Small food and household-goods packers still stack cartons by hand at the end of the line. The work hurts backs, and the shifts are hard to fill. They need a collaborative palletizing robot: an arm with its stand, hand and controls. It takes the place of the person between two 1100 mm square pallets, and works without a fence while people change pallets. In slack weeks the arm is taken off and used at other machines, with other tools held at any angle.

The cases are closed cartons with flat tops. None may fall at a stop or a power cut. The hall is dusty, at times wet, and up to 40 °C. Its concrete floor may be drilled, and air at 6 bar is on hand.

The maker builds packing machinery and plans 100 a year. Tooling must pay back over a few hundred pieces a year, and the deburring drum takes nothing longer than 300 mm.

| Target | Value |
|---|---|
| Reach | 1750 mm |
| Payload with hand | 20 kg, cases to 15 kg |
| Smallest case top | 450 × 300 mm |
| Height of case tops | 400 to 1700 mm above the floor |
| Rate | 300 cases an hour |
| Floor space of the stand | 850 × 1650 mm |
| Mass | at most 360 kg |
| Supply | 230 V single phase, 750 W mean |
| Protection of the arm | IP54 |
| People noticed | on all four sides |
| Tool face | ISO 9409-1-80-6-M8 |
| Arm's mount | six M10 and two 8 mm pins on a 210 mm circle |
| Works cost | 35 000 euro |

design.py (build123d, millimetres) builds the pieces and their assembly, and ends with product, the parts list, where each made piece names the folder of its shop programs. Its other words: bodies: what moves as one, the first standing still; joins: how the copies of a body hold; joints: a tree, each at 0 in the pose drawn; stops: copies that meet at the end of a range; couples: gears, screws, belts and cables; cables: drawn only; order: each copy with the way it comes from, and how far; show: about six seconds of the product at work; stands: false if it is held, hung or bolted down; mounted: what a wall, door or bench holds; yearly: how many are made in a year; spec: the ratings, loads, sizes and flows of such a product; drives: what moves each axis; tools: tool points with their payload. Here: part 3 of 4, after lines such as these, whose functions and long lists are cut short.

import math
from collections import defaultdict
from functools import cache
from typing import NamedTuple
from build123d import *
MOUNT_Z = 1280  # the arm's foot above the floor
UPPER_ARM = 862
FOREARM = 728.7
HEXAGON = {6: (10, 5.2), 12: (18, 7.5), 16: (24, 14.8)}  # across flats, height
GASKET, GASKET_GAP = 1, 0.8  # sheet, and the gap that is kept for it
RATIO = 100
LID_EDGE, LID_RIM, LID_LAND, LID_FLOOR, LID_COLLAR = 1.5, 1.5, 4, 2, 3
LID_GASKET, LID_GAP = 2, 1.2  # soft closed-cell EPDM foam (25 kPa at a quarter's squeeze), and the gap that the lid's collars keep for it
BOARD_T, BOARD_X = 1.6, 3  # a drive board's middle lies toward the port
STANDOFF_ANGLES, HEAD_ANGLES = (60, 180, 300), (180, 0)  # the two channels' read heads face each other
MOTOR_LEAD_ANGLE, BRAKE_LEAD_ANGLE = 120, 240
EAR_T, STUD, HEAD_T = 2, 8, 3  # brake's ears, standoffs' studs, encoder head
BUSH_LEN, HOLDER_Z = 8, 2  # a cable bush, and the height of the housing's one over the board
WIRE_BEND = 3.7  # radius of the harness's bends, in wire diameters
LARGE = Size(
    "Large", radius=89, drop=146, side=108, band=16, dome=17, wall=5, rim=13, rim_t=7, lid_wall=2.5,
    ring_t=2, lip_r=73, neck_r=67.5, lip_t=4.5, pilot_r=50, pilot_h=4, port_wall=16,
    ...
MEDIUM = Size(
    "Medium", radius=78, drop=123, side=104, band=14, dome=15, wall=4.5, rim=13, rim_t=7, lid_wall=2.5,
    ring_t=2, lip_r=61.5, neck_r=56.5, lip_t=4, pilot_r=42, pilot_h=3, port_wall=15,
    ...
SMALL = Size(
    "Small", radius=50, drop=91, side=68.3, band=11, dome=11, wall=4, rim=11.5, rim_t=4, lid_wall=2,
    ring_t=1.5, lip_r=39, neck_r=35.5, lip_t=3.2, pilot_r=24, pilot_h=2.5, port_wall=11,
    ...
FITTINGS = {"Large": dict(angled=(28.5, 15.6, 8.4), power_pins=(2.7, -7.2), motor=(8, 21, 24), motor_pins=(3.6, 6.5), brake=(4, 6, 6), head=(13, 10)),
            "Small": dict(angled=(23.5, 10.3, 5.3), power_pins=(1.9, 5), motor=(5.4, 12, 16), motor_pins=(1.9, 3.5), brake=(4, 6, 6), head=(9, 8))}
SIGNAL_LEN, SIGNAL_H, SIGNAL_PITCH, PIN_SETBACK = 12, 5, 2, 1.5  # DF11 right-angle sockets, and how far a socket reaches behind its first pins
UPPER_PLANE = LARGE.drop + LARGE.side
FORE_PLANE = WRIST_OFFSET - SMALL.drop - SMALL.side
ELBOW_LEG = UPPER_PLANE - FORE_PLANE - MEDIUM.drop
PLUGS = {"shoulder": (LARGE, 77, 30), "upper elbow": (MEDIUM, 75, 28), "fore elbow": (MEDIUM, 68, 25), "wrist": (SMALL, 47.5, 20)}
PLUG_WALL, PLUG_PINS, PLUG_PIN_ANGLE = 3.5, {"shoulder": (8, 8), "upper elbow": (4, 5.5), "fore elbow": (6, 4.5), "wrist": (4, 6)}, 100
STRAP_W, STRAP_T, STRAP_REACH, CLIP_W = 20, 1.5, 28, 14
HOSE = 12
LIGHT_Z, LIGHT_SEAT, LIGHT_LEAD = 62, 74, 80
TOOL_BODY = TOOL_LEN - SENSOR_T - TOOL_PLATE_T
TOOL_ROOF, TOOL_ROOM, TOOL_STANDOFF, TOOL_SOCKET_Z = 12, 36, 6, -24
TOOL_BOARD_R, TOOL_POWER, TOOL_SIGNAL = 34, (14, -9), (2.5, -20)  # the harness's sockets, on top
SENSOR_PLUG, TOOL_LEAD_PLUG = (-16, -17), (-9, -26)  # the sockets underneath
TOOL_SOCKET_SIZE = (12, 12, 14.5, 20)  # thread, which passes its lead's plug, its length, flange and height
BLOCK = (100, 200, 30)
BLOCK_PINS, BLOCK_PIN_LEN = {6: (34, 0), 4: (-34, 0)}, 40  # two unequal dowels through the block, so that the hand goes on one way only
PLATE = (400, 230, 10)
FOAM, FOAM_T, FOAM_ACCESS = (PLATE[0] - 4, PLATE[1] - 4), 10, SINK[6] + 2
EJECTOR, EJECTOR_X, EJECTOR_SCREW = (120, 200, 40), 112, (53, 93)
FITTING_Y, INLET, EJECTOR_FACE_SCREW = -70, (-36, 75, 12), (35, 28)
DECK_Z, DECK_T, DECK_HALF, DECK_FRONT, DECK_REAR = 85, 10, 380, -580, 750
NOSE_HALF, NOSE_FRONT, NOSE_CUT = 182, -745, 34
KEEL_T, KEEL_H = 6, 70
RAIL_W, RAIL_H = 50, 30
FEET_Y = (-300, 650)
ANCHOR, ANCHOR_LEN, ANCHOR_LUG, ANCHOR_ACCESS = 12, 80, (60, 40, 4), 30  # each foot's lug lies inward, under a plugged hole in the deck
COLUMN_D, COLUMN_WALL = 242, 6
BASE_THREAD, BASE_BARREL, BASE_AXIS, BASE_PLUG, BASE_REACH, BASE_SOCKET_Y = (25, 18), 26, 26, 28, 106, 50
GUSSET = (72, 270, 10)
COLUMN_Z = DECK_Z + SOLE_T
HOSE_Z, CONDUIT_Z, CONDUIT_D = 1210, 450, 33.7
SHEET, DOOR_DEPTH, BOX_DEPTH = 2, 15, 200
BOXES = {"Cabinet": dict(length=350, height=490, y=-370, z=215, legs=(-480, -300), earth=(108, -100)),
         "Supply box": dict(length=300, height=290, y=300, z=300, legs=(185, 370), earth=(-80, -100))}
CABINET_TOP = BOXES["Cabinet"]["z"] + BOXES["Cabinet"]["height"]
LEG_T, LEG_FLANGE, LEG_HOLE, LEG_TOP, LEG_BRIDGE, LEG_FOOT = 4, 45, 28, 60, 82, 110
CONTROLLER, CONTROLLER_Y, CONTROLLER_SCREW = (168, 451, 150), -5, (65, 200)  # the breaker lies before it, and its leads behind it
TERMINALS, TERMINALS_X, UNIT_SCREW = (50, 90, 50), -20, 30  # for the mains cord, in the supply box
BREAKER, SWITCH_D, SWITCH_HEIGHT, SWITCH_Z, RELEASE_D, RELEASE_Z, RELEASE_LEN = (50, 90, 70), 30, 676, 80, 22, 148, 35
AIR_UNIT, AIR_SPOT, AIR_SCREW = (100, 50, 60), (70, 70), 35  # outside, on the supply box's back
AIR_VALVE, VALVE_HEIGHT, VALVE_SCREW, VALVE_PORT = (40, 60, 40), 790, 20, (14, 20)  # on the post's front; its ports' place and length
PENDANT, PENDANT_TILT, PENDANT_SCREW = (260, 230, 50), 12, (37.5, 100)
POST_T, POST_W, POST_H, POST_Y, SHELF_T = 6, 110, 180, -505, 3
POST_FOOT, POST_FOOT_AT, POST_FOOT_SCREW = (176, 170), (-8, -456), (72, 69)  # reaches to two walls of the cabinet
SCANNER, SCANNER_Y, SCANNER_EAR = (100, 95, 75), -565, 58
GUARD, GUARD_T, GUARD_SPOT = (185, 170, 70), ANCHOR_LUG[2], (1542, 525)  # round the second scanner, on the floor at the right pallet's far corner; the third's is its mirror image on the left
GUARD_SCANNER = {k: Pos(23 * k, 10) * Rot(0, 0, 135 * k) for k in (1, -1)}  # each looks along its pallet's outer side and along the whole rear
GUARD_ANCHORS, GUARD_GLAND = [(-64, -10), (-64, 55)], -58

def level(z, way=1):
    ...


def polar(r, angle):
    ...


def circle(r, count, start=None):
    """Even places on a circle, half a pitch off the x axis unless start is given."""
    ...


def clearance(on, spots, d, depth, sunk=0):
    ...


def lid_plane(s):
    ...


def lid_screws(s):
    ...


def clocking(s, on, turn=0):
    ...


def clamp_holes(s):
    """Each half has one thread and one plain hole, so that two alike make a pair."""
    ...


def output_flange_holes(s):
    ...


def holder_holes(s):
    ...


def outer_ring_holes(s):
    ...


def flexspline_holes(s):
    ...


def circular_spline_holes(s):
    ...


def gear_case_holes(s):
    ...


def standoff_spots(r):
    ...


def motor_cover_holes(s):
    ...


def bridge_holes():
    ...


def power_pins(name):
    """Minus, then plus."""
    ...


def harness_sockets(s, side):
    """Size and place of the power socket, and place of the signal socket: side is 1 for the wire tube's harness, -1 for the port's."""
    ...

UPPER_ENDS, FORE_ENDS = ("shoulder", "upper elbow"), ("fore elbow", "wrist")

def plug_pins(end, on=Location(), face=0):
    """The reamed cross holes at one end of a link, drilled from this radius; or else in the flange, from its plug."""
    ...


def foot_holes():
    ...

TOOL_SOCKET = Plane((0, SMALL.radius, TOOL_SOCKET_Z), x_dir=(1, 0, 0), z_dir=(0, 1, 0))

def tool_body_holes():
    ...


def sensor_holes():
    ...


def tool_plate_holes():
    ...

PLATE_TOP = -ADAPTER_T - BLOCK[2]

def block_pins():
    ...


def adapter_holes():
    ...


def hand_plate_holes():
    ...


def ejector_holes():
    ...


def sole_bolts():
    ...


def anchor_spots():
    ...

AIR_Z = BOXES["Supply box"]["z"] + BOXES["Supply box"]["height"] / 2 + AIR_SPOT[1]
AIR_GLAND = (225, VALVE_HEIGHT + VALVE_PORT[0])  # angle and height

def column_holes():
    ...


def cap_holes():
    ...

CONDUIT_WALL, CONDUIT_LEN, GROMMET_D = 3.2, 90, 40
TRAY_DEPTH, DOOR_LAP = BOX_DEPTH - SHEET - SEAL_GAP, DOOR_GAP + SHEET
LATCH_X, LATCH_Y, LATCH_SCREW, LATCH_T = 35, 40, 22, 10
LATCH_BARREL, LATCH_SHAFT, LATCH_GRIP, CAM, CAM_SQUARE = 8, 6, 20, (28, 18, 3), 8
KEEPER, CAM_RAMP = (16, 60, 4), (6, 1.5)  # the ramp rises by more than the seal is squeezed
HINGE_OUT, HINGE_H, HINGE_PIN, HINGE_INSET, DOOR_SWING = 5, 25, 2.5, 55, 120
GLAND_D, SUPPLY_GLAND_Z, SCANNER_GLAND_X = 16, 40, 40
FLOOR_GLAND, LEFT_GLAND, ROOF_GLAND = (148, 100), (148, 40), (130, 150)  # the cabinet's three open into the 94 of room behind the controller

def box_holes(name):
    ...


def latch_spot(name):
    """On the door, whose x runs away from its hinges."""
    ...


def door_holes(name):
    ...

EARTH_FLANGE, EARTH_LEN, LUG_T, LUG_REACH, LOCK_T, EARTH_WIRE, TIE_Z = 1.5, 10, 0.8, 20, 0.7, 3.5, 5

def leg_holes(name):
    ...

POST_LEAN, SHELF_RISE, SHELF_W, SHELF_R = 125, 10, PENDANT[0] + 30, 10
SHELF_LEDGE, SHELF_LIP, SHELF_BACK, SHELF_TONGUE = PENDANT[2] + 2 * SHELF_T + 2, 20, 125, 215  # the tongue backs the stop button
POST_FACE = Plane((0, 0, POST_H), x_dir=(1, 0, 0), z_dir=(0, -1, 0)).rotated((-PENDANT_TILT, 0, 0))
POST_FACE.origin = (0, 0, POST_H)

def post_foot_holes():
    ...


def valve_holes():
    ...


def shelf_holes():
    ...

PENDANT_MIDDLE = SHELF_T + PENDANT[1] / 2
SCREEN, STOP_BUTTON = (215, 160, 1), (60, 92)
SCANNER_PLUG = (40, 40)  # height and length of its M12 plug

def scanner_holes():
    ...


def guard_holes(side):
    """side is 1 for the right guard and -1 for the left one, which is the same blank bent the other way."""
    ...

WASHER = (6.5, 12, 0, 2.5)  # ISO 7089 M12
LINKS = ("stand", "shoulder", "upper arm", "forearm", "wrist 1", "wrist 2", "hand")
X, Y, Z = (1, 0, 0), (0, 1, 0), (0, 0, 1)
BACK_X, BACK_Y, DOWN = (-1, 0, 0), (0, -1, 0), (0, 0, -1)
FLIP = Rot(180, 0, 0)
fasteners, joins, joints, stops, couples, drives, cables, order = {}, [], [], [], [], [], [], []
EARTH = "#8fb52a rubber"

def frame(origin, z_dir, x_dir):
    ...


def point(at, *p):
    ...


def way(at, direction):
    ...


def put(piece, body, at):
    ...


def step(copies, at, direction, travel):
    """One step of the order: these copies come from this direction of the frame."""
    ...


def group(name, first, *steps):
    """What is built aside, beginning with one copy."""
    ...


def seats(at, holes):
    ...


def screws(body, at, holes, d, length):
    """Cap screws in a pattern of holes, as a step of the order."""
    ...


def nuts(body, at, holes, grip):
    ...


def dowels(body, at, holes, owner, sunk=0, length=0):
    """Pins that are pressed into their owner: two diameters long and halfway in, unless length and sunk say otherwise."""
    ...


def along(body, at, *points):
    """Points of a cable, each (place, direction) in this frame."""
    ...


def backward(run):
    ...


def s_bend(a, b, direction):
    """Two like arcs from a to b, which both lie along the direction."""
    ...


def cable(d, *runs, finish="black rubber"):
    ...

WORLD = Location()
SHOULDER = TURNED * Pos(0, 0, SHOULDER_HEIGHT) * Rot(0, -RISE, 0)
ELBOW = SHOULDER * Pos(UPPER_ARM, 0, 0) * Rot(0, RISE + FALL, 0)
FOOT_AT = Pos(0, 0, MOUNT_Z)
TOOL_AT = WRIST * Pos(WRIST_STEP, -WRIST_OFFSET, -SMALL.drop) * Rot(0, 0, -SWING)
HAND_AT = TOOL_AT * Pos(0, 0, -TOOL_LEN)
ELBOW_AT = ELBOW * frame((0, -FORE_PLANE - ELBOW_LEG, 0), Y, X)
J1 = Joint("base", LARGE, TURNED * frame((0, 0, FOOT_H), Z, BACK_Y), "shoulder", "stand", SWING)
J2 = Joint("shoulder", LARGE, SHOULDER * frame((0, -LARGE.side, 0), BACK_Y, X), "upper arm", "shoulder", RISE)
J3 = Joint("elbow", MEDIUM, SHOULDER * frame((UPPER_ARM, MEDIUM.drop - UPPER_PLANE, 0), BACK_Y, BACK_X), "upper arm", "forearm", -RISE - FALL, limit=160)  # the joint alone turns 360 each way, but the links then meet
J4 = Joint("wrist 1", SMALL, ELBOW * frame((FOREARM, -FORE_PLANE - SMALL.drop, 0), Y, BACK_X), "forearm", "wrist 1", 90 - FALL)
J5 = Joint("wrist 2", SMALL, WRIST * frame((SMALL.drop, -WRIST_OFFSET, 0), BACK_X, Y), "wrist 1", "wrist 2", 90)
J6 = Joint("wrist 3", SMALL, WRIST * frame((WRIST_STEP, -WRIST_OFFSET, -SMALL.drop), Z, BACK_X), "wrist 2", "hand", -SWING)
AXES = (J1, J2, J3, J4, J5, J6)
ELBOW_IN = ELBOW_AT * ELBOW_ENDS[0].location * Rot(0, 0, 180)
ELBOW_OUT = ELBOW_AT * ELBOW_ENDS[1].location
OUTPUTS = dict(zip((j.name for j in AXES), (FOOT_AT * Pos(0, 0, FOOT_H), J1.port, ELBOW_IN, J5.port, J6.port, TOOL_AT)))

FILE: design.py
def build_board(j):
    """The drive board with its sockets and the two channels' read heads. It is lowered onto the motor's plug, which is pressed home from the side."""
    s, name, board = j.size, j.size.parts, FITTINGS[j.size.parts]
    under, top = j.at * Pos(0, 0, s.board_z), j.at * Pos(0, 0, s.board_top)
    bare, above = put(f"{s.name} drive board", j.body, under), []
    for size, power, signal in (harness_sockets(s, side) for side in (1, -1)):
        above += [put(f"{size} angled socket", j.body, top * Pos(*power)), put("Signal socket", j.body, top * Pos(*signal))]
    below = [put(piece, j.body, under * Rot(0, 0, angle) * Pos(r, 0) * FLIP) for piece, angle, r in (
        (f"{name} motor socket", MOTOR_LEAD_ANGLE, s.lead_r), (f"{name} brake socket", BRAKE_LEAD_ANGLE, s.lead_r), *[(f"{name} encoder head", a, s.track_r) for a in HEAD_ANGLES])]
    joins.extend([part, bare, "solder"] for part in above + below)
    for kind, d, wires, angle, r, start in (("motor", s.lead / 2, [k * board["motor_pins"][1] for k in (-1, 0, 1)], MOTOR_LEAD_ANGLE, s.tail_r, s.cover_z - 1),
                                            ("brake", 1.4, (-1.25, 1.25), BRAKE_LEAD_ANGLE, s.lead_r, s.cover_end + EAR_T)):
        for y in wires:
            cable(d, along(j.body, j.at * Rot(0, 0, angle), *s_bend((r, y, start), (s.lead_r, y, s.board_z - board[kind][2]), Z)), finish="red rubber")
    return group(f"{j.name} board", bare, step(above, j.at, Z, 10), step(below, j.at, DOWN, 10))


def build_joint(j):
    """One joint module. Gives its group, its housing and its output flange.
    The round flexspline is meshed with the circular spline first, and seen to be centred through the gear case's bore. The motor then brings the
    wave generator in from behind while its shaft is turned by hand; the brake goes on afterwards.
    The faces round the gear's grease and of each clamp connection take flange sealant, and the arm's screws (12.9), all but the lids', threadlocker."""
    s, at, out, spin = j.size, j.at, OUTPUTS[j.name], f"{j.name} rotor"
    fixed = lambda piece, shift=0: put(f"{s.name} {piece}", j.body, at * Pos(0, 0, shift))
    fast = lambda piece, shift=0: put(f"{s.name} {piece}", spin, at * Pos(0, 0, shift))
    slow = lambda piece, shift=0: put(f"{s.name} {piece}", j.output, out * Pos(0, 0, shift))
    front, rear = (lambda copies, travel: step(copies, at, DOWN, travel)), (lambda copies, travel: step(copies, at, Z, travel))
    length = s.board_z + 20

    shaft, rotor = fast("motor shaft"), fast("rotor")
    bearings = [(fast("ball bearing inner", z), fixed("ball bearing outer", z)) for z in (s.ball_z, s.cover_z)]
    spindle = group(spin, shaft, rear(rotor, length / 2), front(bearings[0], length / 3), rear(bearings[1], length / 3))

    motor_case, seal, stator, cover, sleeve = (fixed(piece) for piece in ("motor case", "shaft seal", "stator", "motor cover", "lead sleeve"))
    generator = fast("wave generator")
    motor = group(f"{j.name} motor", motor_case, front(seal, 15), rear(stator, length / 3), rear(spindle, length / 2), rear(cover, length / 3),
                  screws(j.body, at, motor_cover_holes(s)["case"], *s.cover_screw), rear(sleeve, 15), front(generator, 35))

    flange, tube, cup, v_ring = (slow(piece) for piece in ("output flange", "wire tube", "flexspline", "V-ring"))
    races = slow("output bearing inner"), fixed("output bearing outer")
    holes = output_flange_holes(s)
    output = group(f"{j.name} output", flange, dowels(j.output, out, holes["dowel"], flange), front(tube, length), rear(races, length),
                   screws(j.output, out, holes["bearing"], *s.output_screw), rear(cup, length), screws(j.output, out, flexspline_holes(s), *s.hub_screw),
                   rear(v_ring, length))

    case, spline, brake, holder = fixed("gear case"), fixed("circular spline"), fixed("brake"), fixed("harness holder", s.board_top)
    disc, motor_code, output_code = fast("brake disc"), fast("motor code ring"), slow("output code ring")
    cooling = []
    if s is LARGE:
        seat = at * Rot(0, 0, MOTOR_LEAD_ANGLE) * Pos(0, 0, s.cover_end)
        bridge, pad = put("Heat bridge", j.body, seat), put("Thermal pad", j.body, seat)
        joins.append([pad, bridge, "glue"])
        cooling = [rear(bridge, 35), screws(j.body, seat, bridge_holes(), 4, 30), rear(pad, 10)]
    posts = [put(f"Standoff {s.standoff}", j.body, at * Rot(0, 0, a) * Pos(s.standoff_r, 0, s.cover_end + EAR_T)) for a in STANDOFF_ANGLES]
    drive = group(f"{j.name} drive", case, dowels(j.body, at, gear_case_holes(s)["pin"], case),
                  front(spline, 35), screws(j.body, at, circular_spline_holes(s), *s.spline_screw), front(output, length),
                  rear(motor, length - s.spline_z), screws(j.body, at, motor_cover_holes(s)["ties"], *s.tie_screw),
                  rear((brake, disc), 40), rear(posts, 12), rear(motor_code, 15), *cooling, rear(output_code, 20), rear(build_board(j), 35),
                  screws(j.body, at, clearance(level(s.board_top), standoff_spots(s.standoff_r)[1:2], 3, BOARD_T), 3, 8),
                  rear(holder, 15), screws(j.body, at * Pos(0, 0, s.board_top), holder_holes(s), 3, 8))

    housing, wear_ring = fixed("housing"), fixed("wear ring")
    bushes = slow("cable bush", -s.pilot_h - 1), fixed("cable bush", s.board_top + HOLDER_Z)
    module = group(f"{j.name} module", housing, front(drive, length + 10), screws(j.body, at, outer_ring_holes(s), *s.ring_screw), front(wear_ring, 25),
                   front(bushes[0], 12), rear(bushes[1], BUSH_LEN + 1))  # the split bushes go in last, round the harness, which has 2 of slack between them
    joins.extend([[rotor, shaft, "glue"], [stator, motor_case, "glue"], [seal, motor_case, "press"], [generator, shaft, "press"], [disc, shaft, "press"], [motor_code, shaft, "glue"],
                  [output_code, tube, "glue"], [tube, flange, "glue"], [wear_ring, housing, "press"], [bearings[0][1], motor_case, "press"], [bearings[1][1], cover, "press"],
                  [bushes[0], tube, "press"], [bushes[1], holder, "press"], [v_ring, tube, "press"], [sleeve, cover, "glue"], *[[inner, shaft, "press"] for inner, _ in bearings]])

    inner_link, outer_link = sorted((j.body, j.output), key=LINKS.index)
    hinge = {"type": "hinge", "at": point(at, 0, 0, s.bearing_z + s.bearing_w / 2), "axis": way(at, Z)}
    joints.append({"name": j.name, "on": inner_link, "moves": outer_link, **hinge, "range": [round(-j.limit - j.zero, 1), round(j.limit - j.zero, 1)]})
    joints.append({"name": spin, "on": j.body, "moves": spin, **hinge, "at": point(at, 0, 0, s.ball_z + s.ball_w / 2)})
    couples.append({"follows": spin, "drive": j.name, "ratio": RATIO if j.body == outer_link else -RATIO, "between": [generator, cup], "unit": True})
    drives.append({"joint": j.name, "by": [stator, rotor], "rated": s.torque[0], "peak": s.torque[1], "speed": s.speed, "brake": True})  # the brake slips before the gear would break
    return module, housing, flange


def close_clamp(s, body, at, female, male):
    """Two half clamps, their screws and the flat ring over them."""
    sides = (at, at * Rot(0, 0, 180))
    halves = [put(f"{s.name} half clamp", body, side) for side in sides]
    band = put(f"{s.name} flat ring", body, at)
    order.extend(step(half, side, Y, s.radius + 5) for half, side in zip(halves, sides))
    order.extend(screws(body, side, clamp_holes(s)[0], *s.clamp_screw) for side in sides)
    order.append({"put": [band], "in_place": "opened"})  # it is a closed ring, stretched over the shell before the clamp is made
    joins.extend([half, lip, "clamp"] for half in halves for lip in (female, male))
    return band


def build_tube(piece, body, near, far, ends):
    """A link's tube with a flange bonded into each end, and pinned while the glue is wet."""
    tube = put(piece, body, near)
    flanges = [put(f"{end.capitalize()} flange", body, at) for end, at in zip(ends, (near, far))]
    joins.extend([flange, tube, "glue"] for flange in flanges)
    steps = []
    for end, flange, at in zip(ends, flanges, (near, far)):
        steps += [step(flange, at, DOWN, 45), dowels(body, at, clocking(PLUGS[end][0], level(0, -1)), flange)]
        steps += [dowels(body, at, holes, flange, sunk=PLUG_PINS[end][1]) for holes in plug_pins(end)]
    return group(piece.lower(), tube, *steps), *flanges


def gland(at, wall):
    """A cable gland on the outside of a sheet, and its nut."""
    return [step(put("Cable gland", "stand", at), at, Z, 12), step(put("Gland nut", "stand", at * Pos(0, 0, -wall - 4)), at, DOWN, 10)]


def box_frame(name):
    box = BOXES[name]
    return frame((-BOX_DEPTH / 2, box["y"], box["z"] + box["height"] / 2), X, Y)


def earth_point(body, at, sheet, angles):
    """A stud that is welded on, and the steps that put its lugs, washer and nut on. Gives the ends of the lugs too."""
    earth_stud = put("Earth stud", body, at)
    joins.append([earth_stud, sheet, "weld"])
    lugs = [at * Pos(0, 0, EARTH_FLANGE + k * LUG_T) * Rot(0, 0, angle) for k, angle in enumerate(angles)]
    parts = [put("Earth lug", body, lug) for lug in lugs] + [put(piece, body, lugs[-1] * Pos(0, 0, z)) for piece, z in (("Lock washer", LUG_T), ("Nut M6", LUG_T + LOCK_T))]
    return step(earth_stud, at, Z, 5), [step(part, at, Z, 14) for part in parts], [along(body, lug, ((LUG_REACH, 0, 2), X)) for lug in lugs]


def cable_tie(body, at, sheet):
    """Gives its step, and the wire's way through it."""
    joins.append([tie := put("Cable tie", body, at), sheet, "glue"])
    return step(tie, at, Z, 10), along(body, at, ((-3, 0, TIE_Z), X), ((3, 0, TIE_Z), X))


def build_door(name, hinges_at, tray, pins, keeper):
    """A door with its latch, lowered onto the hinges' pins. Gives the way of its earth wire, from the lug."""
    box, at, body, knob_body = BOXES[name], box_frame(name), f"{name.lower()} door", f"{name.lower()} latch"
    door_at = at * Pos(0, 0, BOX_DEPTH) * Rot(0, 180, 0)
    latch_at = door_at * Pos(*latch_spot(name)) * Rot(0, 180, 0)
    door, eyes = put(f"{name} door", body, door_at), [put("Hinge eye", body, hinge) for hinge in hinges_at]
    seal = put(f"{name} seal", body, door_at)
    joins.extend([*[[eye, door, "weld"] for eye in eyes], [seal, door, "glue"]])
    earth_at = door_at * Pos(60 - box["length"] / 2, box["earth"][1] + 60, SHEET)
    welded, wired, (lug,) = earth_point(body, earth_at, door, [270])
    tied, held = cable_tie(body, earth_at * Rot(0, 0, 270) * Pos(50, 0), door)
    housing, knob, cam = put("Latch housing", body, latch_at), put("Latch knob", knob_body, latch_at), put("Latch cam", knob_body, latch_at)
    leaf = group(body, door, step(eyes, at, X, 10), welded, *wired, tied, step(seal, at, DOWN, 20), step((housing, knob), at, Z, 30), screws(body, door_at, door_holes(name)["screws"], 4, 8),
                 step(cam, at, DOWN, 10), screws(knob_body, latch_at, clearance(level(-LATCH_GRIP - CAM[2], -1), [(0, 0)], 6, CAM[2]), 6, 12))
    axis = {"at": point(hinges_at[0], 0, 0, 0), "axis": list(Z)}
    order.append({"put": [leaf], "turn": {**axis, "angle": 90}, "path": [[0, 0, 20], [60, 0, 0]]})  # it is hung open, swung shut, and then latched
    joints.append({"name": body, "type": "hinge", "on": "stand", "moves": body, **axis, "range": [0, DOOR_SWING],
                   "after": {knob_body: 90}, "holds_by": [cam, keeper], "lifts_off": True})
    joints.append({"name": knob_body, "type": "hinge", "on": body, "moves": knob_body, "at": point(latch_at, 0, 0, 0), "axis": way(latch_at, Z), "range": [0, 90],
                   "holds_by": [housing, knob]})
    stops.extend([{"joint": body, "at": 0, "between": [seal, tray]}, {"joint": body, "at": DOOR_SWING, "between": [door, pins[0]]}])
    return lug + held


def build_box(name, unit, size, x):
    """A box on its legs, with its door, its earth wires, and the unit that it holds, of this size and at this place."""
    box, at, holes = BOXES[name], box_frame(name), box_holes(name)
    half, (earth_x, earth_y), side = box["length"] / 2, box["earth"], math.copysign(1, box["y"])
    hinges_at = [at * frame((half + DOOR_LAP + HINGE_OUT, k * (box["height"] / 2 - HINGE_INSET), BOX_DEPTH - DOOR_DEPTH - 0.5), Y, X) for k in (1, -1)]
    keeper_at = at * Pos(SHEET - half, LATCH_Y, BOX_DEPTH - LATCH_GRIP + KEEPER[2])
    tray, pins, keeper = put(name, "stand", at), [put("Hinge pin", "stand", hinge) for hinge in hinges_at], put("Keeper", "stand", keeper_at)
    grommet_at, = seats(at, holes["conduit"])
    grommet = put("Conduit grommet", "stand", grommet_at)
    joins.extend([*[[part, tray, "weld"] for part in (*pins, keeper)], [grommet, tray, "press"]])
    welded, wired, (unit_lug, door_lug) = earth_point("stand", at * Pos(earth_x, earth_y, SHEET), tray, [90, 0])
    tied, held = cable_tie("stand", at * frame((half - SHEET, earth_y + 70, 135), BACK_X, Z), tray)
    legs = [Pos(0, y, DECK_Z) for y in box["legs"]]
    steps = [step(pins, at, X, 10), step(keeper, at, Z, 25), welded, step(grommet, grommet_at, Z, 10), tied, step([put(f"{name} leg", "stand", leg) for leg in legs], WORLD, DOWN, 20)]
    for leg in legs:
        steps += [screws("stand", leg, leg_holes(name)["top"], 6, 16), nuts("stand", leg, leg_holes(name)["top"], LEG_T + SHEET)]
    for seat in seats(at, holes["glands"]) + (seats(at, holes["top gland"]) if "top gland" in holes else []):
        steps += gland(seat, SHEET)
    if "post" in holes:
        foot_at = Pos(*POST_FOOT_AT, CABINET_TOP)
        post_foot, post = put("Post foot", "stand", foot_at), put("Pendant post", "stand", POST_AT)
        joins.append([post, post_foot, "weld"])
        steps += [step(group("post", post_foot, step(post, WORLD, Z, 10)), WORLD, Z, 20), screws("stand", foot_at, post_foot_holes(), 6, 16),
                  nuts("stand", foot_at, post_foot_holes(), POST_T + SHEET),
                  step(put("Air valve", "stand", VALVE_AT), VALVE_AT, Z, 20), screws("stand", POST_AT, valve_holes(), 6, 16)]
    if "switch" in holes:
        (switch_at,), (release_at,) = seats(at, holes["switch"]), seats(at, holes["release"])
        steps += [{"put": [put(piece, "stand", switch_at * Pos(0, 0, -SHEET) * FLIP) for piece in ("Breaker", "Switch handle")], "path": [[0, 28, 0], [BOX_DEPTH, 0, 0]]},
                  screws("stand", at, holes["breaker"], 6, 12), step(put("Release button", "stand", release_at), release_at, Z, RELEASE_LEN + 5),
                  step(put("Button nut", "stand", release_at * Pos(0, 0, -SHEET - 4)), release_at, DOWN, RELEASE_LEN)]
    if "air" in holes:
        steps += [step(put("Air unit", "stand", at * Pos(*AIR_SPOT) * Rot(0, 180, 0)), at, DOWN, 20), screws("stand", at, holes["air"], 6, 12)]
    steps += [step(put(unit, "stand", at * Pos(x, 0, SHEET)), at, Z, BOX_DEPTH + 30), screws("stand", at, holes["unit"], 6, 12), *wired]
    order.append(step(group(name.lower(), tray, *steps), WORLD, (0, side, 0), 60))
    order.extend(screws("stand", leg, leg_holes(name)["feet"], 8, 16) for leg in legs)
    bush = put("Conduit bush", "stand", frame((0, side * CONDUIT_END, CONDUIT_Z), (0, side, 0), X))
    joins.append([bush, conduits[side < 0], "press"])
    order.append({"put": [bush], "path": [[0, side * 14, 0], [BOX_DEPTH, 0, 0]]})
    cable(EARTH_WIRE, unit_lug, along("stand", at, ((x - side * size[0] / 2, earth_y + 70, 20), (side, 0, 0))), finish=EARTH)
    loop = along("stand", at, ((half - 15, earth_y + 30, 162), BACK_Y), ((half - 40, earth_y - 28, 178), (-1, 0, 0.6)))  # slack for the door's swing
    corner = along("stand", at, *[((half - 42, earth_y, 8), X)] * (earth_x < 0), ((half - 15, earth_y + 20, 35), (0, 0.5, 1)))
    cable(EARTH_WIRE, door_lug, corner, held, loop, backward(build_door(name, hinges_at, tray, pins, keeper)), finish=EARTH)


# ---------------------------------------------------------------- stand: two MIG weldments, coated after welding
UNDER_DECK, KEEL_MIDDLE = DECK_Z - DECK_T, (DECK_FRONT + DECK_REAR) / 2
deck = put("Deck", "stand", Pos(0, 0, DECK_Z))
pad = put("Column pad", "stand", Pos(0, 0, UNDER_DECK))
keels = [put("Keel side", "stand", Pos(k * (NOSE_HALF - KEEL_T / 2), KEEL_MIDDLE, UNDER_DECK - KEEL_H / 2) * Rot(0, 0, 90)) for k in (1, -1)]
ends = [put("Keel end", "stand", Pos(0, DECK_REAR - KEEL_T / 2, UNDER_DECK - KEEL_H / 2)), put("Nose skirt", "stand", Pos(0, 0, UNDER_DECK))]
rails = [put("Rail", "stand", Pos(k * (DECK_HALF - RAIL_W / 2), KEEL_MIDDLE, UNDER_DECK - RAIL_H / 2) * Rot(0, 0, 90)) for k in (1, -1)]
joins.extend([part, deck, "weld"] for part in [pad, *keels, *ends, *rails])
joins.extend([part, keel, "weld"] for part in [pad, *ends] for keel in keels)
feet_at = [Pos(k * (DECK_HALF - RAIL_W / 2), y, 0) * Rot(0, 0, 90 + 90 * k) for k in (1, -1) for y in FEET_Y]
feet = [group(f"foot {k}", put("Levelling foot", "stand", at), step(put("Nut M16", "stand", at * Pos(0, 0, UNDER_DECK - RAIL_H - HEXAGON[16][1])), WORLD, Z, 50))
        for k, at in enumerate(feet_at, 1)]
base = group("base", deck, *[step(parts, WORLD, DOWN, 80) for parts in (pad, keels, ends, rails)], *[step(foot, WORLD, DOWN, 40) for foot in feet])
order.append({"put": [base]})
order.append(step([put("Anchor screw", "stand", Pos(*spot, ANCHOR_LUG[2])) for spot in anchor_spots()], WORLD, Z, DECK_Z + ANCHOR_LEN))
order.append(step(plugs := [put("Deck plug", "stand", Pos(*spot, DECK_Z)) for spot in anchor_spots()], WORLD, Z, 12))
joins.extend([plug, deck, "press"] for plug in plugs)

sole, pipe, cap = put("Sole plate", "stand", Pos(0, 0, DECK_Z)), put("Column", "stand", Pos(0, 0, COLUMN_Z)), put("Cap plate", "stand", FOOT_AT)
gussets = [put("Gusset", "stand", Rot(0, 0, a) * Pos(COLUMN_D / 2, GUSSET[2] / 2, COLUMN_Z) * Rot(90, 0, 0)) for a in (45, 135, 225, 315)]
CONDUIT_END = COLUMN_D / 2 - COLUMN_WALL - 4 + CONDUIT_LEN
conduits = [put("Conduit", "stand", frame((0, k * (CONDUIT_END - CONDUIT_LEN), CONDUIT_Z), (0, k, 0), X)) for k in (1, -1)]
joins.extend([part, pipe, "weld"] for part in [sole, cap, *gussets, *conduits])
joins.extend([gusset, sole, "weld"] for gusset in gussets)
COLUMN_AT = Pos(0, 0, COLUMN_Z)
column = group("column", sole, step(pipe, WORLD, Z, 20), step(gussets, WORLD, Z, 20), step(conduits[0], WORLD, Y, 20), step(conduits[1], WORLD, BACK_Y, 20),
               step(cap, WORLD, Z, 20), dowels("stand", FOOT_AT, cap_holes()["pins"], cap), step(put("Base socket", "stand", FOOT_AT * Pos(0, BASE_SOCKET_Y)), WORLD, Z, 25),
               *[step(put("Hose gland", "stand", seat), seat, Z, 12) for holes in column_holes()["glands"] for seat in seats(COLUMN_AT, holes)],
               *[screws("stand", COLUMN_AT, holes, 6, 12) for holes in column_holes()["screws"]])
order.append(step(column, WORLD, Z, 30))
order.append(step([put("Washer M12", "stand", Pos(*spot, COLUMN_Z)) for spot in sole_bolts()], WORLD, Z, 10))
order.append(step([put("Bolt M12x45", "stand", Pos(*spot, COLUMN_Z + WASHER[3])) for spot in sole_bolts()], WORLD, Z, 50))

POST_AT = Pos(0, POST_Y, CABINET_TOP)
VALVE_AT = frame((0, POST_Y, VALVE_HEIGHT), BACK_Y, X)
build_box("Cabinet", "Controller", CONTROLLER, CONTROLLER_Y)
build_box("Supply box", "Supply terminals", TERMINALS, TERMINALS_X)
SHELF_AT = POST_AT * POST_FACE.location * Pos(0, SHELF_RISE, 0)
PENDANT_AT = SHELF_AT * Pos(0, PENDANT_MIDDLE, SHELF_T)
order.append(step(put("Pendant shelf", "stand", SHELF_AT), SHELF_AT, Z, 20))
order.append(screws("stand", SHELF_AT, shelf_holes(), 5, 8))
order.append(step([put("Pendant", "pendant", PENDANT_AT), put("Screen", "pendant", PENDANT_AT * Pos(0, -10, PENDANT[2])),
                   put("Stop button", "pendant", PENDANT_AT * Pos(*STOP_BUTTON, PENDANT[2]))], SHELF_AT, Y, SHELF_TONGUE))
joints.append({"name": "pendant", "type": "slide", "on": "stand", "moves": "pendant", "at": point(PENDANT_AT, 0, 0, 0), "axis": way(SHELF_AT, Y), "range": [0, SHELF_TONGUE], "comes_out": True})
stops.append({"joint": "pendant", "at": 0, "between": ["Pendant-1", "Pendant shelf-1"]})
SCANNER_AT = Pos(0, SCANNER_Y, DECK_Z)
SCANNER_PARTS = ("Scanner", "Scanner display")
order.append(step([put(piece, "stand", SCANNER_AT) for piece in SCANNER_PARTS], WORLD, BACK_Y, 60))
order.append(screws("stand", SCANNER_AT, scanner_holes(), 5, 16))
GUARDS_AT = {k: Pos(k * GUARD_SPOT[0], GUARD_SPOT[1]) for k in (1, -1)}
FAR_SCANNERS_AT = {k: GUARDS_AT[k] * Pos(0, 0, GUARD_T) * GUARD_SCANNER[k] for k in (1, -1)}
guards = []
for k, name, aside in ((1, "Scanner guard", "far scanner"), (-1, "Left scanner guard", "left scanner")):
    guards.append(put(name, "stand", GUARDS_AT[k]))
    order.append(step(group(aside, guards[-1], *gland(*seats(GUARDS_AT[k], guard_holes(k)["gland"]), GUARD_T),
                            step([put(piece, "stand", FAR_SCANNERS_AT[k]) for piece in SCANNER_PARTS], WORLD, Z, GUARD[2]), screws("stand", FAR_SCANNERS_AT[k], scanner_holes(), 5, 10)), WORLD, Z, 20))
    order.append(step([put("Anchor screw", "stand", seat) for seat in seats(GUARDS_AT[k], guard_holes(k)["anchors"])], WORLD, Z, GUARD[2] + ANCHOR_LEN))

# ---------------------------------------------------------------- arm, from the foot outward
foot, leds, light_ring = (put(piece, "stand", FOOT_AT) for piece in ("Foot", "LED ring", "Light ring"))
joins.extend([[leds, foot, "glue"], [light_ring, foot, "glue"]])
order.append(step(group("arm foot", foot, step(leds, WORLD, Z, 35), step(light_ring, WORLD, Z, 35)), WORLD, Z, 40))
order.append(screws("stand", FOOT_AT, foot_holes()["bolts"], 10, 30))


def mount(j, at, body, male):
    """Puts a module on by its side port."""
    module, housing, flange = build_joint(j)
    order.append(step(module, j.port, DOWN, 25))
    return close_clamp(j.size, body, j.port, housing, male), flange


def stack(j, female):
    """Puts a module on by its output."""
    module, housing, flange = build_joint(j)
    order.append(step(module, j.at, Z, 25))
    close_clamp(j.size, j.output, OUTPUTS[j.name], female, flange)
    return housing


housing = stack(J2, stack(J1, foot))
tube, near, far = build_tube("Upper tube", "upper arm", J2.port, J3.port, UPPER_ENDS)
order.append(step(tube, J2.port, Z, 25))
seams = [close_clamp(LARGE, "upper arm", J2.port, housing, near)]
band, flange = mount(J3, J3.port, "upper arm", far)
seams.append(band)
order.append(step(elbow := put("Elbow", "forearm", ELBOW_AT), J3.at, DOWN, 25))
close_clamp(MEDIUM, "forearm", ELBOW_IN, elbow, flange)
tube, near, far = build_tube("Fore tube", "forearm", ELBOW_OUT, J4.port, FORE_ENDS)
order.append(step(tube, ELBOW_OUT, Z, 25))
seams.append(close_clamp(MEDIUM, "forearm", ELBOW_OUT, elbow, near))
band, flange = mount(J4, J4.port, "forearm", far)
seams.append(band)
for j in (J5, J6):
    band, flange = mount(j, j.port, j.body, flange)

TOOL_BOARD_Z = -TOOL_ROOF - TOOL_STANDOFF - BOARD_T
TOOL_SOCKET_AT = TOOL_AT * TOOL_SOCKET.offset(-1).location
tool_body, tool_board = put("Tool body", "hand", TOOL_AT), put("Tool board", "hand", TOOL_AT * Pos(0, 0, TOOL_BOARD_Z))
TOOL_TOP, TOOL_UNDER = TOOL_AT * Pos(0, 0, TOOL_BOARD_Z + BOARD_T), TOOL_AT * Pos(0, 0, TOOL_BOARD_Z)
TOOL_POWER_AT, TOOL_SIGNAL_AT = (TOOL_TOP * Pos(*spot) * Rot(0, 0, 180) for spot in (TOOL_POWER, TOOL_SIGNAL))
SENSOR_PLUG_AT, TOOL_LEAD_AT = TOOL_UNDER * Pos(*SENSOR_PLUG) * Rot(0, 0, 90) * FLIP, TOOL_UNDER * Pos(*TOOL_LEAD_PLUG) * FLIP
above = [put("Small angled socket", "hand", TOOL_POWER_AT), put("Signal socket", "hand", TOOL_SIGNAL_AT)]
below = [put("Signal socket", "hand", SENSOR_PLUG_AT), put("Tool lead socket", "hand", TOOL_LEAD_AT)]
joins.extend([socket, tool_board, "solder"] for socket in above + below)
tool_io = group("tool board", tool_board, step(above, TOOL_AT, Z, 10), step(below, TOOL_AT, DOWN, 10))
sensor, tool_plate = put("Force sensor", "hand", TOOL_AT), put("Tool plate", "hand", TOOL_AT)
pinned_sensor = group("force sensor", sensor, *[dowels("hand", TOOL_AT, sensor_holes()[key], sensor) for key in ("rim_pin", "hub_pin")])
tool_face = group("tool face", tool_plate, dowels("hand", TOOL_AT, tool_plate_holes()["pin"], tool_plate))
tool = group("tool flange", tool_body,
             step([put(f"Standoff {TOOL_STANDOFF}", "hand", seat) for seat in seats(TOOL_AT, tool_body_holes()["board"])], TOOL_AT, DOWN, 30),
             step(tool_io, TOOL_AT, DOWN, 30), screws("hand", TOOL_AT, clearance(level(TOOL_BOARD_Z, -1), standoff_spots(SMALL.dowel_r), 3, BOARD_T), 3, 5),
             step(put("Tool socket", "hand", TOOL_SOCKET_AT), TOOL_AT, Y, 15), step(pinned_sensor, TOOL_AT, DOWN, 10),
             screws("hand", TOOL_AT, sensor_holes()["body"], 4, 16), step(tool_face, TOOL_AT, DOWN, 10),
             screws("hand", TOOL_AT, tool_plate_holes()["sensor"], 6, 16))
order.append(step(tool, TOOL_AT, DOWN, 25))
close_clamp(SMALL, "hand", TOOL_AT, tool_body, flange)

for j in AXES:
    face = j.at * lid_plane(j.size).location
    order.append(step(put(f"{j.size.name} lid gasket", j.body, face), face, Z, 30))
    order.append(step(put(f"{j.size.name} lid", j.body, face * Pos(0, 0, LID_GAP)), face, Z, 30))
    order.append(screws(j.body, face, clearance(level(LID_GAP + LID_FLOOR), lid_screws(j.size), 3, LID_FLOOR), 3, 8))

# ---------------------------------------------------------------- hand and hose straps
PLATE_AT = HAND_AT * Pos(0, 0, PLATE_TOP)
EJECTORS_AT = [PLATE_AT * Pos(k * EJECTOR_X, 0) for k in (1, -1)]
order.append(step(put("Adapter", "hand", HAND_AT), HAND_AT, DOWN, 20))
order.append(screws("hand", HAND_AT, adapter_holes()["tool"], 8, 25))
block = put("Hand block", "hand", PLATE_AT)
pinned = group("hand block", block, *[dowels("hand", PLATE_AT, holes, block, (BLOCK_PIN_LEN + BLOCK[2]) / 2, BLOCK_PIN_LEN) for holes in block_pins()])
hand_plate, foam = put("Hand plate", "hand", PLATE_AT), put("Foam pad", "hand", PLATE_AT * Pos(0, 0, -PLATE[2] - FOAM_T))
joins.append([foam, hand_plate, "glue"])
suction = group("suction plate", hand_plate, step([put("Ejector gasket", "hand", at * Pos(0, 0, -GASKET_GAP)) for at in EJECTORS_AT], HAND_AT, Z, 10),
                step([put("Ejector", "hand", at) for at in EJECTORS_AT], HAND_AT, Z, 10), *[screws("hand", at, ejector_holes(), 5, 25) for at in EJECTORS_AT],
                step(foam, HAND_AT, DOWN, 10), step(pinned, HAND_AT, Z, 45))
order.append(step(suction, HAND_AT, DOWN, 70))
order.append(screws("hand", PLATE_AT, hand_plate_holes()["block"], 6, 45))

# Each strap's frame has z along the link, and x toward the eye.
STRAPS = [(LARGE, "upper arm", SHOULDER * frame((LARGE.side, -UPPER_PLANE, 0), X, Z)), (MEDIUM, "upper arm", SHOULDER * frame((UPPER_ARM - MEDIUM.side, -UPPER_PLANE, 0), X, Z)),
          (MEDIUM, "forearm", ELBOW * frame((ELBOW_LEG, -FORE_PLANE, 0), X, Z)), (SMALL, "forearm", ELBOW * frame((FOREARM - SMALL.side, -FORE_PLANE, 0), X, Z))]
for (s, body, at), seam in zip(STRAPS, seams):
    order.append(step(clip := put(f"{s.name} hose clip", body, at), at, X, 15))
    order.append({"put": [strap := put(f"{s.name} strap", body, at)], "in_place": "threaded"})
    joins.extend([[strap, seam, "tie"], [strap, clip, "tie"]])  # the strap is drawn tight and closes by its hooks

# ================================================================ electrics and air
# Mains, 100 to 240 V, 750 W mean and 2.2 kW for 3 s: cord -> covered terminals in the supply box -> conduits -> breaker in the cabinet's front, which is the lockable main switch -> controller.
# Earth: cord -> earth terminal -> stud of the supply box -> its door; on with the mains -> controller -> stud of the cabinet -> its door;
#   on in the arm cable -> shell of the base socket -> column, and by bare seats under the screws to base, legs and the arm's foot.
# Motor rail, 48 V, 45 A peak, which the controller shares out among the axes: its fuse and two safety contactors -> arm cable -> base socket, two contacts a pole ->
#   harness from board to board, 2 x 4 mm2 up to the elbow; there a 15 A fuse, and 2 x 1.5 mm2 to the wrists.
#   The brake chopper (51 V) lies on the arm's side of the contactors, and each board has a suppressor diode.
# Logic rail, 48 V, 2 A, fused, soft-started, and on as long as the main switch is: controller -> a core of the harness's signal cable, beside the RS-485 pair ->
#   on each board a damping resistor, a suppressor diode and a 100 V converter. Processors, encoders, force sensor and vacuum switches stay alive through every stop.
# Brake rail, 48 V, 1.2 A, fused: controller, behind two safety contacts of its own -> the signal cable's fourth core. Nothing leads to it from the motor rail.
# Each drive board has two channels, each with its own processor, 3.3 V regulator, RS-485 transceiver and read head for both code rings. They compare position and
#   speed over a line of their own, and report apart to the controller's two safety processors, which keep the safety planes and the reduced speed.
#   The heads face each other, so their mean is free of the ring's shift under a tilting load (0.05 at the base). Whole turns are kept in flash while the brakes hold.
#   Channel A runs the three-phase bridge -> motor socket -> stator. Channel B switches the gates' 12 V (10 V in the wrists), and reads it back.
#   Each leg's shunt is read by two tracks from its own pads: two legs by channel A, the third by channel B, which checks the sum.
#   Brake rail -> brake socket -> coil -> a switch of each channel, in series; both read the coil back and try their switch with short pulses; a 27 V clamp lets it drop fast.
#   So either channel alone takes the torque away and closes the brake.
# 24 V, 2 A: converter on the tool board, behind a damper and a suppressor diode -> force sensor, and -> M8 socket -> valves and vacuum switches of both ejectors.
# 24 V, 2 A: controller -> all three scanners (the outputs of their two fields back), -> pendant, -> release button, and -> LED ring, by way of the base socket.
# A scanner's outer field slows the arm. Its inner field stops it by the motors and holds it there, with both channels watching the standstill.
#   The one on the nose watches the front, the one in the right guard the right side and the rear, and the one in the left guard the left side,
#   which lies in the shadow of the other two. Loaded pallets hide a strip before them from the one on the nose, which must still move 115 forward.
# The pendant's stop button, or a fault of either channel, brakes the arm by its motors; after 0.5 s at most, safety relays open motor rail and brake rail whatever
#   the processors do, and all six brakes close by their springs. The ejectors' valves are open without power, so the case stays on.
# To free a person, the keyed release button is held: it closes the brake rail alone, whatever stop button and scanners say, and the one joint that is chosen on
#   the pendant opens its brake. Its shorted motor lets it sink or be pushed slowly, and the brake closes again above 10 degrees a second.
# The controller's heat, about 70 W, leaves through the cabinet's walls at a rise of about 20 K.
# Air, 6 bar: supply hose -> air unit -> lockable valve on the post -> column -> hose on the straps -> right ejector -> arch -> left ejector, whose own inlet is plugged
def harness(s, near, far, between=()):
    """Two power wires and the signal cable, side by side along one way. They are loose, and twist in the wire tubes.
    Each end is the three wires' own ways out of their plugs, and then their common way."""
    run = [(body, Vector(p), Vector(d)) for body, p, d in (*near[1], *between, *backward(far[1]))]
    side, wires = Plane(origin=(0, 0, 0), z_dir=run[0][2]).x_dir, ([], [], [])
    for (_, _, before), (body, p, d) in zip(run[:1] + run, run):
        side = (side - (before + d) * (side.dot(d) / (1 + before.dot(d)))).normalized()
        for wire, (u, v) in zip(wires, circle(0.58 * s.wire, 3)):
            wire.append([body, point(WORLD, *(p + side * u + d.cross(side) * v)), list(d)])
    for first, wire, last, colour in zip(near[0], wires, far[0], ("red", "black", "light grey")):
        cable(s.wire, first, wire, backward(last), finish=f"{colour} rubber")


SIGNAL_END = (SIGNAL_LEN - PIN_SETBACK, 0, SIGNAL_H / 2)


def power_ends(name):
    """Where plus and minus leave a power plug."""
    length, _, high = FITTINGS[name]["angled"]
    return [(length - PIN_SETBACK, y, high / 2) for _, y in reversed(power_pins(name))]


def plug_ends(s, side):
    """Where the three wires leave their plugs on a drive board, all along +x."""
    name, power, signal = harness_sockets(s, side)
    return [Vector(*power, s.board_top) + end for end in power_ends(name)] + [Vector(*signal, s.board_top) + SIGNAL_END]


def tube_end(j):
    """Each wire turns back over its plug; together they run to the holder, and down the wire tube to the output's side."""
    s, ends, r = j.size, plug_ends(j.size, 1), WIRE_BEND * j.size.wire
    top = s.board_top + HOLDER_Z + BUSH_LEN
    meet = Vector(ends[0].X, -2 * s.wire, top + r - 1)
    turns = [along(j.body, j.at, (tuple(end), X), (tuple((end + meet) / 2 + ((meet - end).length / 2, 0, 0)), tuple(meet - end))) for end in ends]
    run = along(j.body, j.at, (tuple(meet), BACK_X), (((meet.X + r) / 2, -s.wire, top + r - 2.5), (-1, 0.3, 0)), ((r, 0, top + r), BACK_X), ((0, 0, top), DOWN))
    return turns, run + along(j.output, j.at, ((0, 0, -s.pilot_h - 1), DOWN))


def port_end(j):
    """From the plugs out to the middle of the side port."""
    port = (j.size.side - j.size.pilot_h - 3, 0, j.size.drop)
    return [along(j.body, j.at, *s_bend(end, port, X)[:2]) for end in plug_ends(j.size, -1)], along(j.body, j.at, (port, X))


# The harness has a service loop at both ends, so that its plugs are mated in the open: 300 in the foot, 100 in the tool flange.
BASE_TAIL = BASE_SOCKET_Y - BASE_REACH
FOOT_END = ([], [], []), along("stand", FOOT_AT, ((0, BASE_TAIL, BASE_AXIS), BACK_Y), ((14, BASE_TAIL - 14, BASE_AXIS), X), ((55, -25, 34), (0, 1, 0.2)), ((0, 48, 56), BACK_X),
                               ((-46, 16, 60), BACK_Y), ((-30, 0, 62), X), ((-14, 0, 62), X), ((0, 0, 76), Z))
TOOL_END = ([*[along("hand", TOOL_POWER_AT, (end, X)) for end in power_ends("Small")], along("hand", TOOL_SIGNAL_AT, (SIGNAL_END, X))],
            along("hand", TOOL_AT, ((-18, 3, -13), Y), ((0, 20, -12), X), ((17.5, 9, -12), BACK_Y), ((8.5, 0, -12), BACK_X)))
harness(LARGE, FOOT_END, tube_end(J1))
harness(LARGE, port_end(J1), tube_end(J2))
harness(LARGE, port_end(J2), port_end(J3))
harness(MEDIUM, tube_end(J3), port_end(J4), along("forearm", ELBOW_OUT, ((0, 0, 0), Z)))
harness(SMALL, tube_end(J4), port_end(J5))
harness(SMALL, tube_end(J5), port_end(J6))
harness(SMALL, tube_end(J6), TOOL_END)
cable(3, along("stand", FOOT_AT, ((-5, BASE_TAIL, BASE_AXIS - 3), BACK_Y), ((-19, BASE_TAIL - 14, 18), BACK_X), ((-42, -42, 14), Y), ((-42, -14, 14), Y), ((-56, 0, 14), BACK_X),
               ((-LIGHT_LEAD, 0, 38), Z), ((-LIGHT_LEAD, 0, LIGHT_Z), Z)))
# The leads of force sensor and M8 socket end in plugs, and lie in loops of 80 and 90 under the tool board. The socket's is plugged in once it is screwed home,
# and the sensor's while the sensor is held beside the flange.
cable(3, along("hand", TOOL_AT, ((14, -7, -TOOL_BODY), Z), ((14, 2, 9 - TOOL_BODY), Y), ((14, 6, 9 - TOOL_BODY), Y), ((-2, 21, -26), BACK_X), ((-17, 8, -25), BACK_Y)),
      backward(along("hand", SENSOR_PLUG_AT, (SIGNAL_END, X))))
cable(3, along("hand", TOOL_AT, ((0, SMALL.radius - 1 - TOOL_SOCKET_SIZE[1], TOOL_SOCKET_Z), BACK_Y), ((11, 24, -28), (1, -0.6, -0.2)), ((27, 0, -29), BACK_Y), ((15, -23, -26), (-1, -0.6, 0.4))),
      backward(along("hand", TOOL_LEAD_AT, (SIGNAL_END, X))))
for k in (1, -1):
    top, end = PLATE_TOP + EJECTOR[2], EJECTOR_X + EJECTOR[0] / 2
    cable(4, along("hand", TOOL_AT, ((k * 2, SMALL.radius + 19, TOOL_SOCKET_Z), Y)),
          along("hand", HAND_AT, ((k * 12, 108, 15), (k * 0.2, 0.2, -1)), ((k * 45, 112, top - 15), (k, 0, -0.1)), ((k * 140, 112, top - 5), (k, 0, 0.1)),
                ((k * (end + 15), 75, top + 2), (k * 0.1, -1, 0)), ((k * (end + 20), -30, top - 10), (0, -1, -0.2)), ((k * end, -55, top - 20), (-k, 0, 0))), finish="white rubber")

CABINET_Y, SUPPLY_Y = BOXES["Cabinet"]["y"], BOXES["Supply box"]["y"]
CONTROLLER_FRONT, CONTROLLER_SIDE = (CABINET_Y + CONTROLLER_Y + k * CONTROLLER[0] / 2 for k in (-1, 1))
TERMINALS_Y, SCANNER_GLAND_Y, GLAND_X = SUPPLY_Y + TERMINALS_X, SUPPLY_Y + SCANNER_GLAND_X, SUPPLY_GLAND_Z - BOX_DEPTH / 2
SUPPLY_MIDDLE, CABINET_FRONT = BOXES["Supply box"]["z"] + BOXES["Supply box"]["height"] / 2, CABINET_Y - BOXES["Cabinet"]["length"] / 2
BREAKER_X, BREAKER_Y, BREAKER_FOOT = SWITCH_Z - BOX_DEPTH / 2, CABINET_FRONT + SHEET + BREAKER[2] / 2, SWITCH_HEIGHT - BREAKER[0] / 2
cable(11, along("stand", WORLD, ((0, CONTROLLER_SIDE, CONDUIT_Z + 6), Y), ((0, -50, CONDUIT_Z + 6), Y), ((0, BASE_SOCKET_Y, CONDUIT_Z + 106), Z), ((0, BASE_SOCKET_Y, MOUNT_Z - BASE_THREAD[1]), Z)))
cable(8, along("stand", WORLD, ((GLAND_X + 5, TERMINALS_Y - TERMINALS[0] / 2, CONDUIT_Z - 6), (0.6, -1, 0)), ((-22, CONDUIT_END + 30, CONDUIT_Z - 6), (1, -0.9, 0)), ((-5, CONDUIT_END - 5, CONDUIT_Z - 6), BACK_Y),
               ((-5, -CONDUIT_END - 4, CONDUIT_Z - 6), BACK_Y), ((28, -CONDUIT_END - 38, CONDUIT_Z - 25), (1, 0, -0.1)), ((60, CONTROLLER_SIDE + 10, CONDUIT_Z - 10), (0, -1, 0.6)),
               ((60, CONTROLLER_FRONT + 20, 560), (0, -1, 0.6)), ((30, BREAKER_Y + 5, 595), (-1, -0.2, 0.6)), ((BREAKER_X + 25, BREAKER_Y, BREAKER_FOOT), Z)))
cable(8, along("stand", WORLD, ((BREAKER_X - 25, BREAKER_Y, BREAKER_FOOT), DOWN), ((BREAKER_X - 25, CONTROLLER_FRONT, BREAKER_FOOT + BREAKER_Y - CONTROLLER_FRONT), Y)))
cable(5, along("stand", WORLD, *[((RELEASE_Z - BOX_DEPTH / 2, y, SWITCH_HEIGHT), Y) for y in (CABINET_FRONT + RELEASE_LEN, CONTROLLER_FRONT)]))
cable(8, along("stand", WORLD, ((GLAND_X, TERMINALS_Y, SUPPLY_MIDDLE - TERMINALS[1] / 2), DOWN), ((GLAND_X, TERMINALS_Y, 260), DOWN), ((40, TERMINALS_Y, 170), X),
               ((160, TERMINALS_Y + 100, DECK_Z + 12), (0.3, 1, -0.1)), ((170, DECK_REAR - 200, DECK_Z + 4), Y), ((170, DECK_REAR, DECK_Z + 4), Y)))
COIL, COIL_R, COIL_TURNS = (-36, CABINET_Y + 85), 56, 8  # the pendant's lead lies in a hank on the cabinet's roof
hank = [((COIL[0] + x, COIL[1] + y, CABINET_TOP + 4 + 2 * (4 * COIL_TURNS + 3 - k)), (y, -x, -1)) for k in range(4 * COIL_TURNS + 4) for x, y in [polar(COIL_R, 270 - 90 * k)]]
ROOF_X, ROOF_Y, FLOOR_Y = ROOF_GLAND[1] - BOX_DEPTH / 2, CABINET_Y + ROOF_GLAND[0], CABINET_Y + FLOOR_GLAND[0]
cable(7, along("pendant", PENDANT_AT, ((70, 25, 0), DOWN)),
      along("stand", WORLD, ((60, CABINET_Y + 10, 920), (0, 0.3, -1)), *hank, ((ROOF_X - 5, ROOF_Y - 85, CABINET_TOP + 40), (0.3, 0, 1)), ((ROOF_X, ROOF_Y - 42, CABINET_TOP + 84), Y),
            ((ROOF_X, ROOF_Y, CABINET_TOP + 42), DOWN), ((ROOF_X, ROOF_Y, CABINET_TOP - 20), DOWN), ((30, CONTROLLER_SIDE, CABINET_TOP - 70), BACK_Y)))
cable(6, along("stand", WORLD, ((0, SCANNER_Y + SCANNER[1] / 2 + SCANNER_PLUG[1], DECK_Z + SCANNER_PLUG[0]), Y), ((0, FLOOR_Y - 40, DECK_Z + SCANNER_PLUG[0]), Y), ((0, FLOOR_Y, DECK_Z + 80), Z),
               ((0, FLOOR_Y, BOXES["Cabinet"]["z"] + 25), Z), ((0, FLOOR_Y - 25, BOXES["Cabinet"]["z"] + 50), BACK_Y), ((0, CONTROLLER_SIDE, BOXES["Cabinet"]["z"] + 50), BACK_Y)))
LEFT_X = LEFT_GLAND[1] - BOX_DEPTH / 2
cable(6, along("stand", FAR_SCANNERS_AT[-1], ((0, SCANNER[1] / 2 + SCANNER_PLUG[1], SCANNER_PLUG[0]), Y)),
      along("stand", GUARDS_AT[-1], *[((x, GUARD_GLAND, GUARD_T + SCANNER_PLUG[0]), X) for x in (55, GUARD[0] / 2 + 25)], ((240, -20, 3), (1, 0.4, 0))),
      along("stand", WORLD, ((-1100, 560, 3), X), ((-560, 560, 3), X), ((10 - DECK_HALF, 540, DECK_Z + 6), (1, -0.3, 0)), ((-230, 400, DECK_Z + 6), BACK_Y), ((-230, -110, DECK_Z + 6), BACK_Y),
            ((-110, FLOOR_Y, DECK_Z + 20), (1, 0, 0.2)), ((LEFT_X, FLOOR_Y, DECK_Z + 80), Z), ((LEFT_X, FLOOR_Y, BOXES["Cabinet"]["z"] + 25), Z),
            ((LEFT_X, FLOOR_Y - 25, BOXES["Cabinet"]["z"] + 50), BACK_Y), ((LEFT_X, CONTROLLER_SIDE, BOXES["Cabinet"]["z"] + 50), BACK_Y)))
cable(6, along("stand", FAR_SCANNERS_AT[1], ((0, SCANNER[1] / 2 + SCANNER_PLUG[1], SCANNER_PLUG[0]), Y)),
      along("stand", GUARDS_AT[1], *[((x, GUARD_GLAND, GUARD_T + SCANNER_PLUG[0]), BACK_X) for x in (-55, -GUARD[0] / 2 - 25)], ((-240, -20, 3), (-1, 0.4, 0))),
      along("stand", WORLD, ((1100, 560, 3), BACK_X), ((560, 560, 3), BACK_X), ((DECK_HALF - 10, 540, DECK_Z + 6), (-1, -0.3, 0)), ((240, 420, DECK_Z + 20), (-0.6, -1, 0.1)),
            ((130, SCANNER_GLAND_Y, 130), (-1, 0, 0.2)), ((10, SCANNER_GLAND_Y, 165), (-1, 0, 0.4)), ((GLAND_X, SCANNER_GLAND_Y, 260), Z), ((GLAND_X, SCANNER_GLAND_Y, 330), Z), ((20, TERMINALS_Y + 20, CONDUIT_Z - 30), (0, -1, 0.7)),
            ((5.5, CONDUIT_END + 4, CONDUIT_Z - 6), BACK_Y), ((5.5, CONTROLLER_SIDE, CONDUIT_Z - 6), BACK_Y)))

AIR_X, AIR_Y = -(BOX_DEPTH + AIR_UNIT[2]) / 2, SUPPLY_Y + AIR_SPOT[0]
cable(HOSE, along("stand", WORLD, ((AIR_X, AIR_Y + AIR_UNIT[0] / 2, AIR_Z), Y), ((AIR_X, AIR_Y + 130, AIR_Z - 80), DOWN), ((AIR_X, AIR_Y + 130, DECK_Z + 86), DOWN),
                  ((AIR_X, AIR_Y + 210, DECK_Z + 6), Y), ((AIR_X, DECK_REAR, DECK_Z + 6), Y)))
VALVE_IN, VALVE_OUT = (along("stand", VALVE_AT, *[((-AIR_VALVE[0] / 2 - VALVE_PORT[1] - run, k * VALVE_PORT[0], AIR_VALVE[2] / 2), BACK_X) for run in (0, 45)]) for k in (-1, 1))
cable(HOSE, along("stand", WORLD, ((AIR_X, AIR_Y - AIR_UNIT[0] / 2, AIR_Z), BACK_Y), ((-145, 0, 590), (0, -1, 0.5)), ((-135, POST_Y + 30, VALVE_HEIGHT - VALVE_PORT[0]), BACK_Y)), backward(VALVE_IN))
INWARD = (*polar(-1, AIR_GLAND[0]), 0)
# The hose slides in the eyes. Its loops are 900 long at the base (215 degrees either way from the gland), 480 at the elbow,
# and 700 at the wrist, where a whole turn of the hand takes 660.
EYES = [along(body, at, ((s.radius + STRAP_REACH, 0, -CLIP_W), Z), ((s.radius + STRAP_REACH, 0, CLIP_W), Z)) for s, body, at in STRAPS]
cable(HOSE, VALVE_OUT,
      along("stand", WORLD, ((-135, POST_Y + 30, AIR_GLAND[1]), Y), ((-135, -180, AIR_GLAND[1]), Y), *[((*polar(r, AIR_GLAND[0]), AIR_GLAND[1]), INWARD) for r in (150, 105)],
            ((*polar(30, AIR_GLAND[0]), AIR_GLAND[1] + 75), Z), ((0, -30, HOSE_Z - 70), Z), ((0, -100, HOSE_Z), BACK_Y), ((0, -150, HOSE_Z), BACK_Y), ((20, -330, 1300), (0, -1, 0.7))),
      along("upper arm", WORLD, ((-15, -500, 1420), (-0.3, -0.8, 0.7)), ((-55, -535, 1510), (-0.5, 0.25, 1)), ((-85, -450, 1590), (-0.2, 1, 0.55)),
            ((-85, -320, 1635), (0.15, 1, 0.2))), EYES[0],
      along("upper arm", SHOULDER, ((220, -UPPER_PLANE, 118), (1, 0, -0.08)), ((540, -UPPER_PLANE, 88), X)), EYES[1],
      along("upper arm", WORLD, ((660, -345, 2010), (0.5, 0.4, 0.8)), ((740, -285, 2058), (1, 0.6, 0))), along("forearm", WORLD, ((840, -225, 1990), (0.7, 0.25, -0.8))), EYES[2],
      along("forearm", ELBOW, ((420, -FORE_PLANE, 72), X)), EYES[3],
      along("hand", HAND_AT, ((-5, 335, 190), (0.4, 1, -0.4)), ((75, 415, 110), (0.7, 0, -0.8)), ((100, 320, 35), (-0.1, -1, -0.35)), ((77, 145, -4), (-0.05, -1, -0.15))),
      backward(along("hand", EJECTORS_AT[0], ((INLET[0], INLET[1] + 20, EJECTOR[2] + INLET[2]), Y))))
ARCH_Z = PLATE_TOP + EJECTOR[2] + 8
cable(6, along("hand", HAND_AT, ((EJECTOR_X, FITTING_Y, ARCH_Z), Z), ((50, FITTING_Y, ARCH_Z + 62), BACK_X), ((-50, FITTING_Y, ARCH_Z + 62), BACK_X), ((-EJECTOR_X, FITTING_Y, ARCH_Z), DOWN)))


# ================================================================ list of pieces
GREY, STAND_GREY, IVORY, LID_BLUE = "#6e6963 paint", "#5c5a56 paint", "#ebe7dc paint", "#8fb2d4 plastic"
ALLOY, STRONG_ALLOY, STEEL, STRONG_STEEL = "aluminium 6061-T6", "aluminium 7075-T6", "mild steel S235", "alloy steel 42CrMo4"
pieces = {}


def made(material, finish, *names):
    pieces.update({name: {"folder": name.lower().replace(" ", "_"), "material": material, "finish": finish} for name in names})


def bought(name, what, finish, material, grams, **more):
    pieces[name] = {"bought": what, "finish": finish, "material": material, "grams": grams, **more}
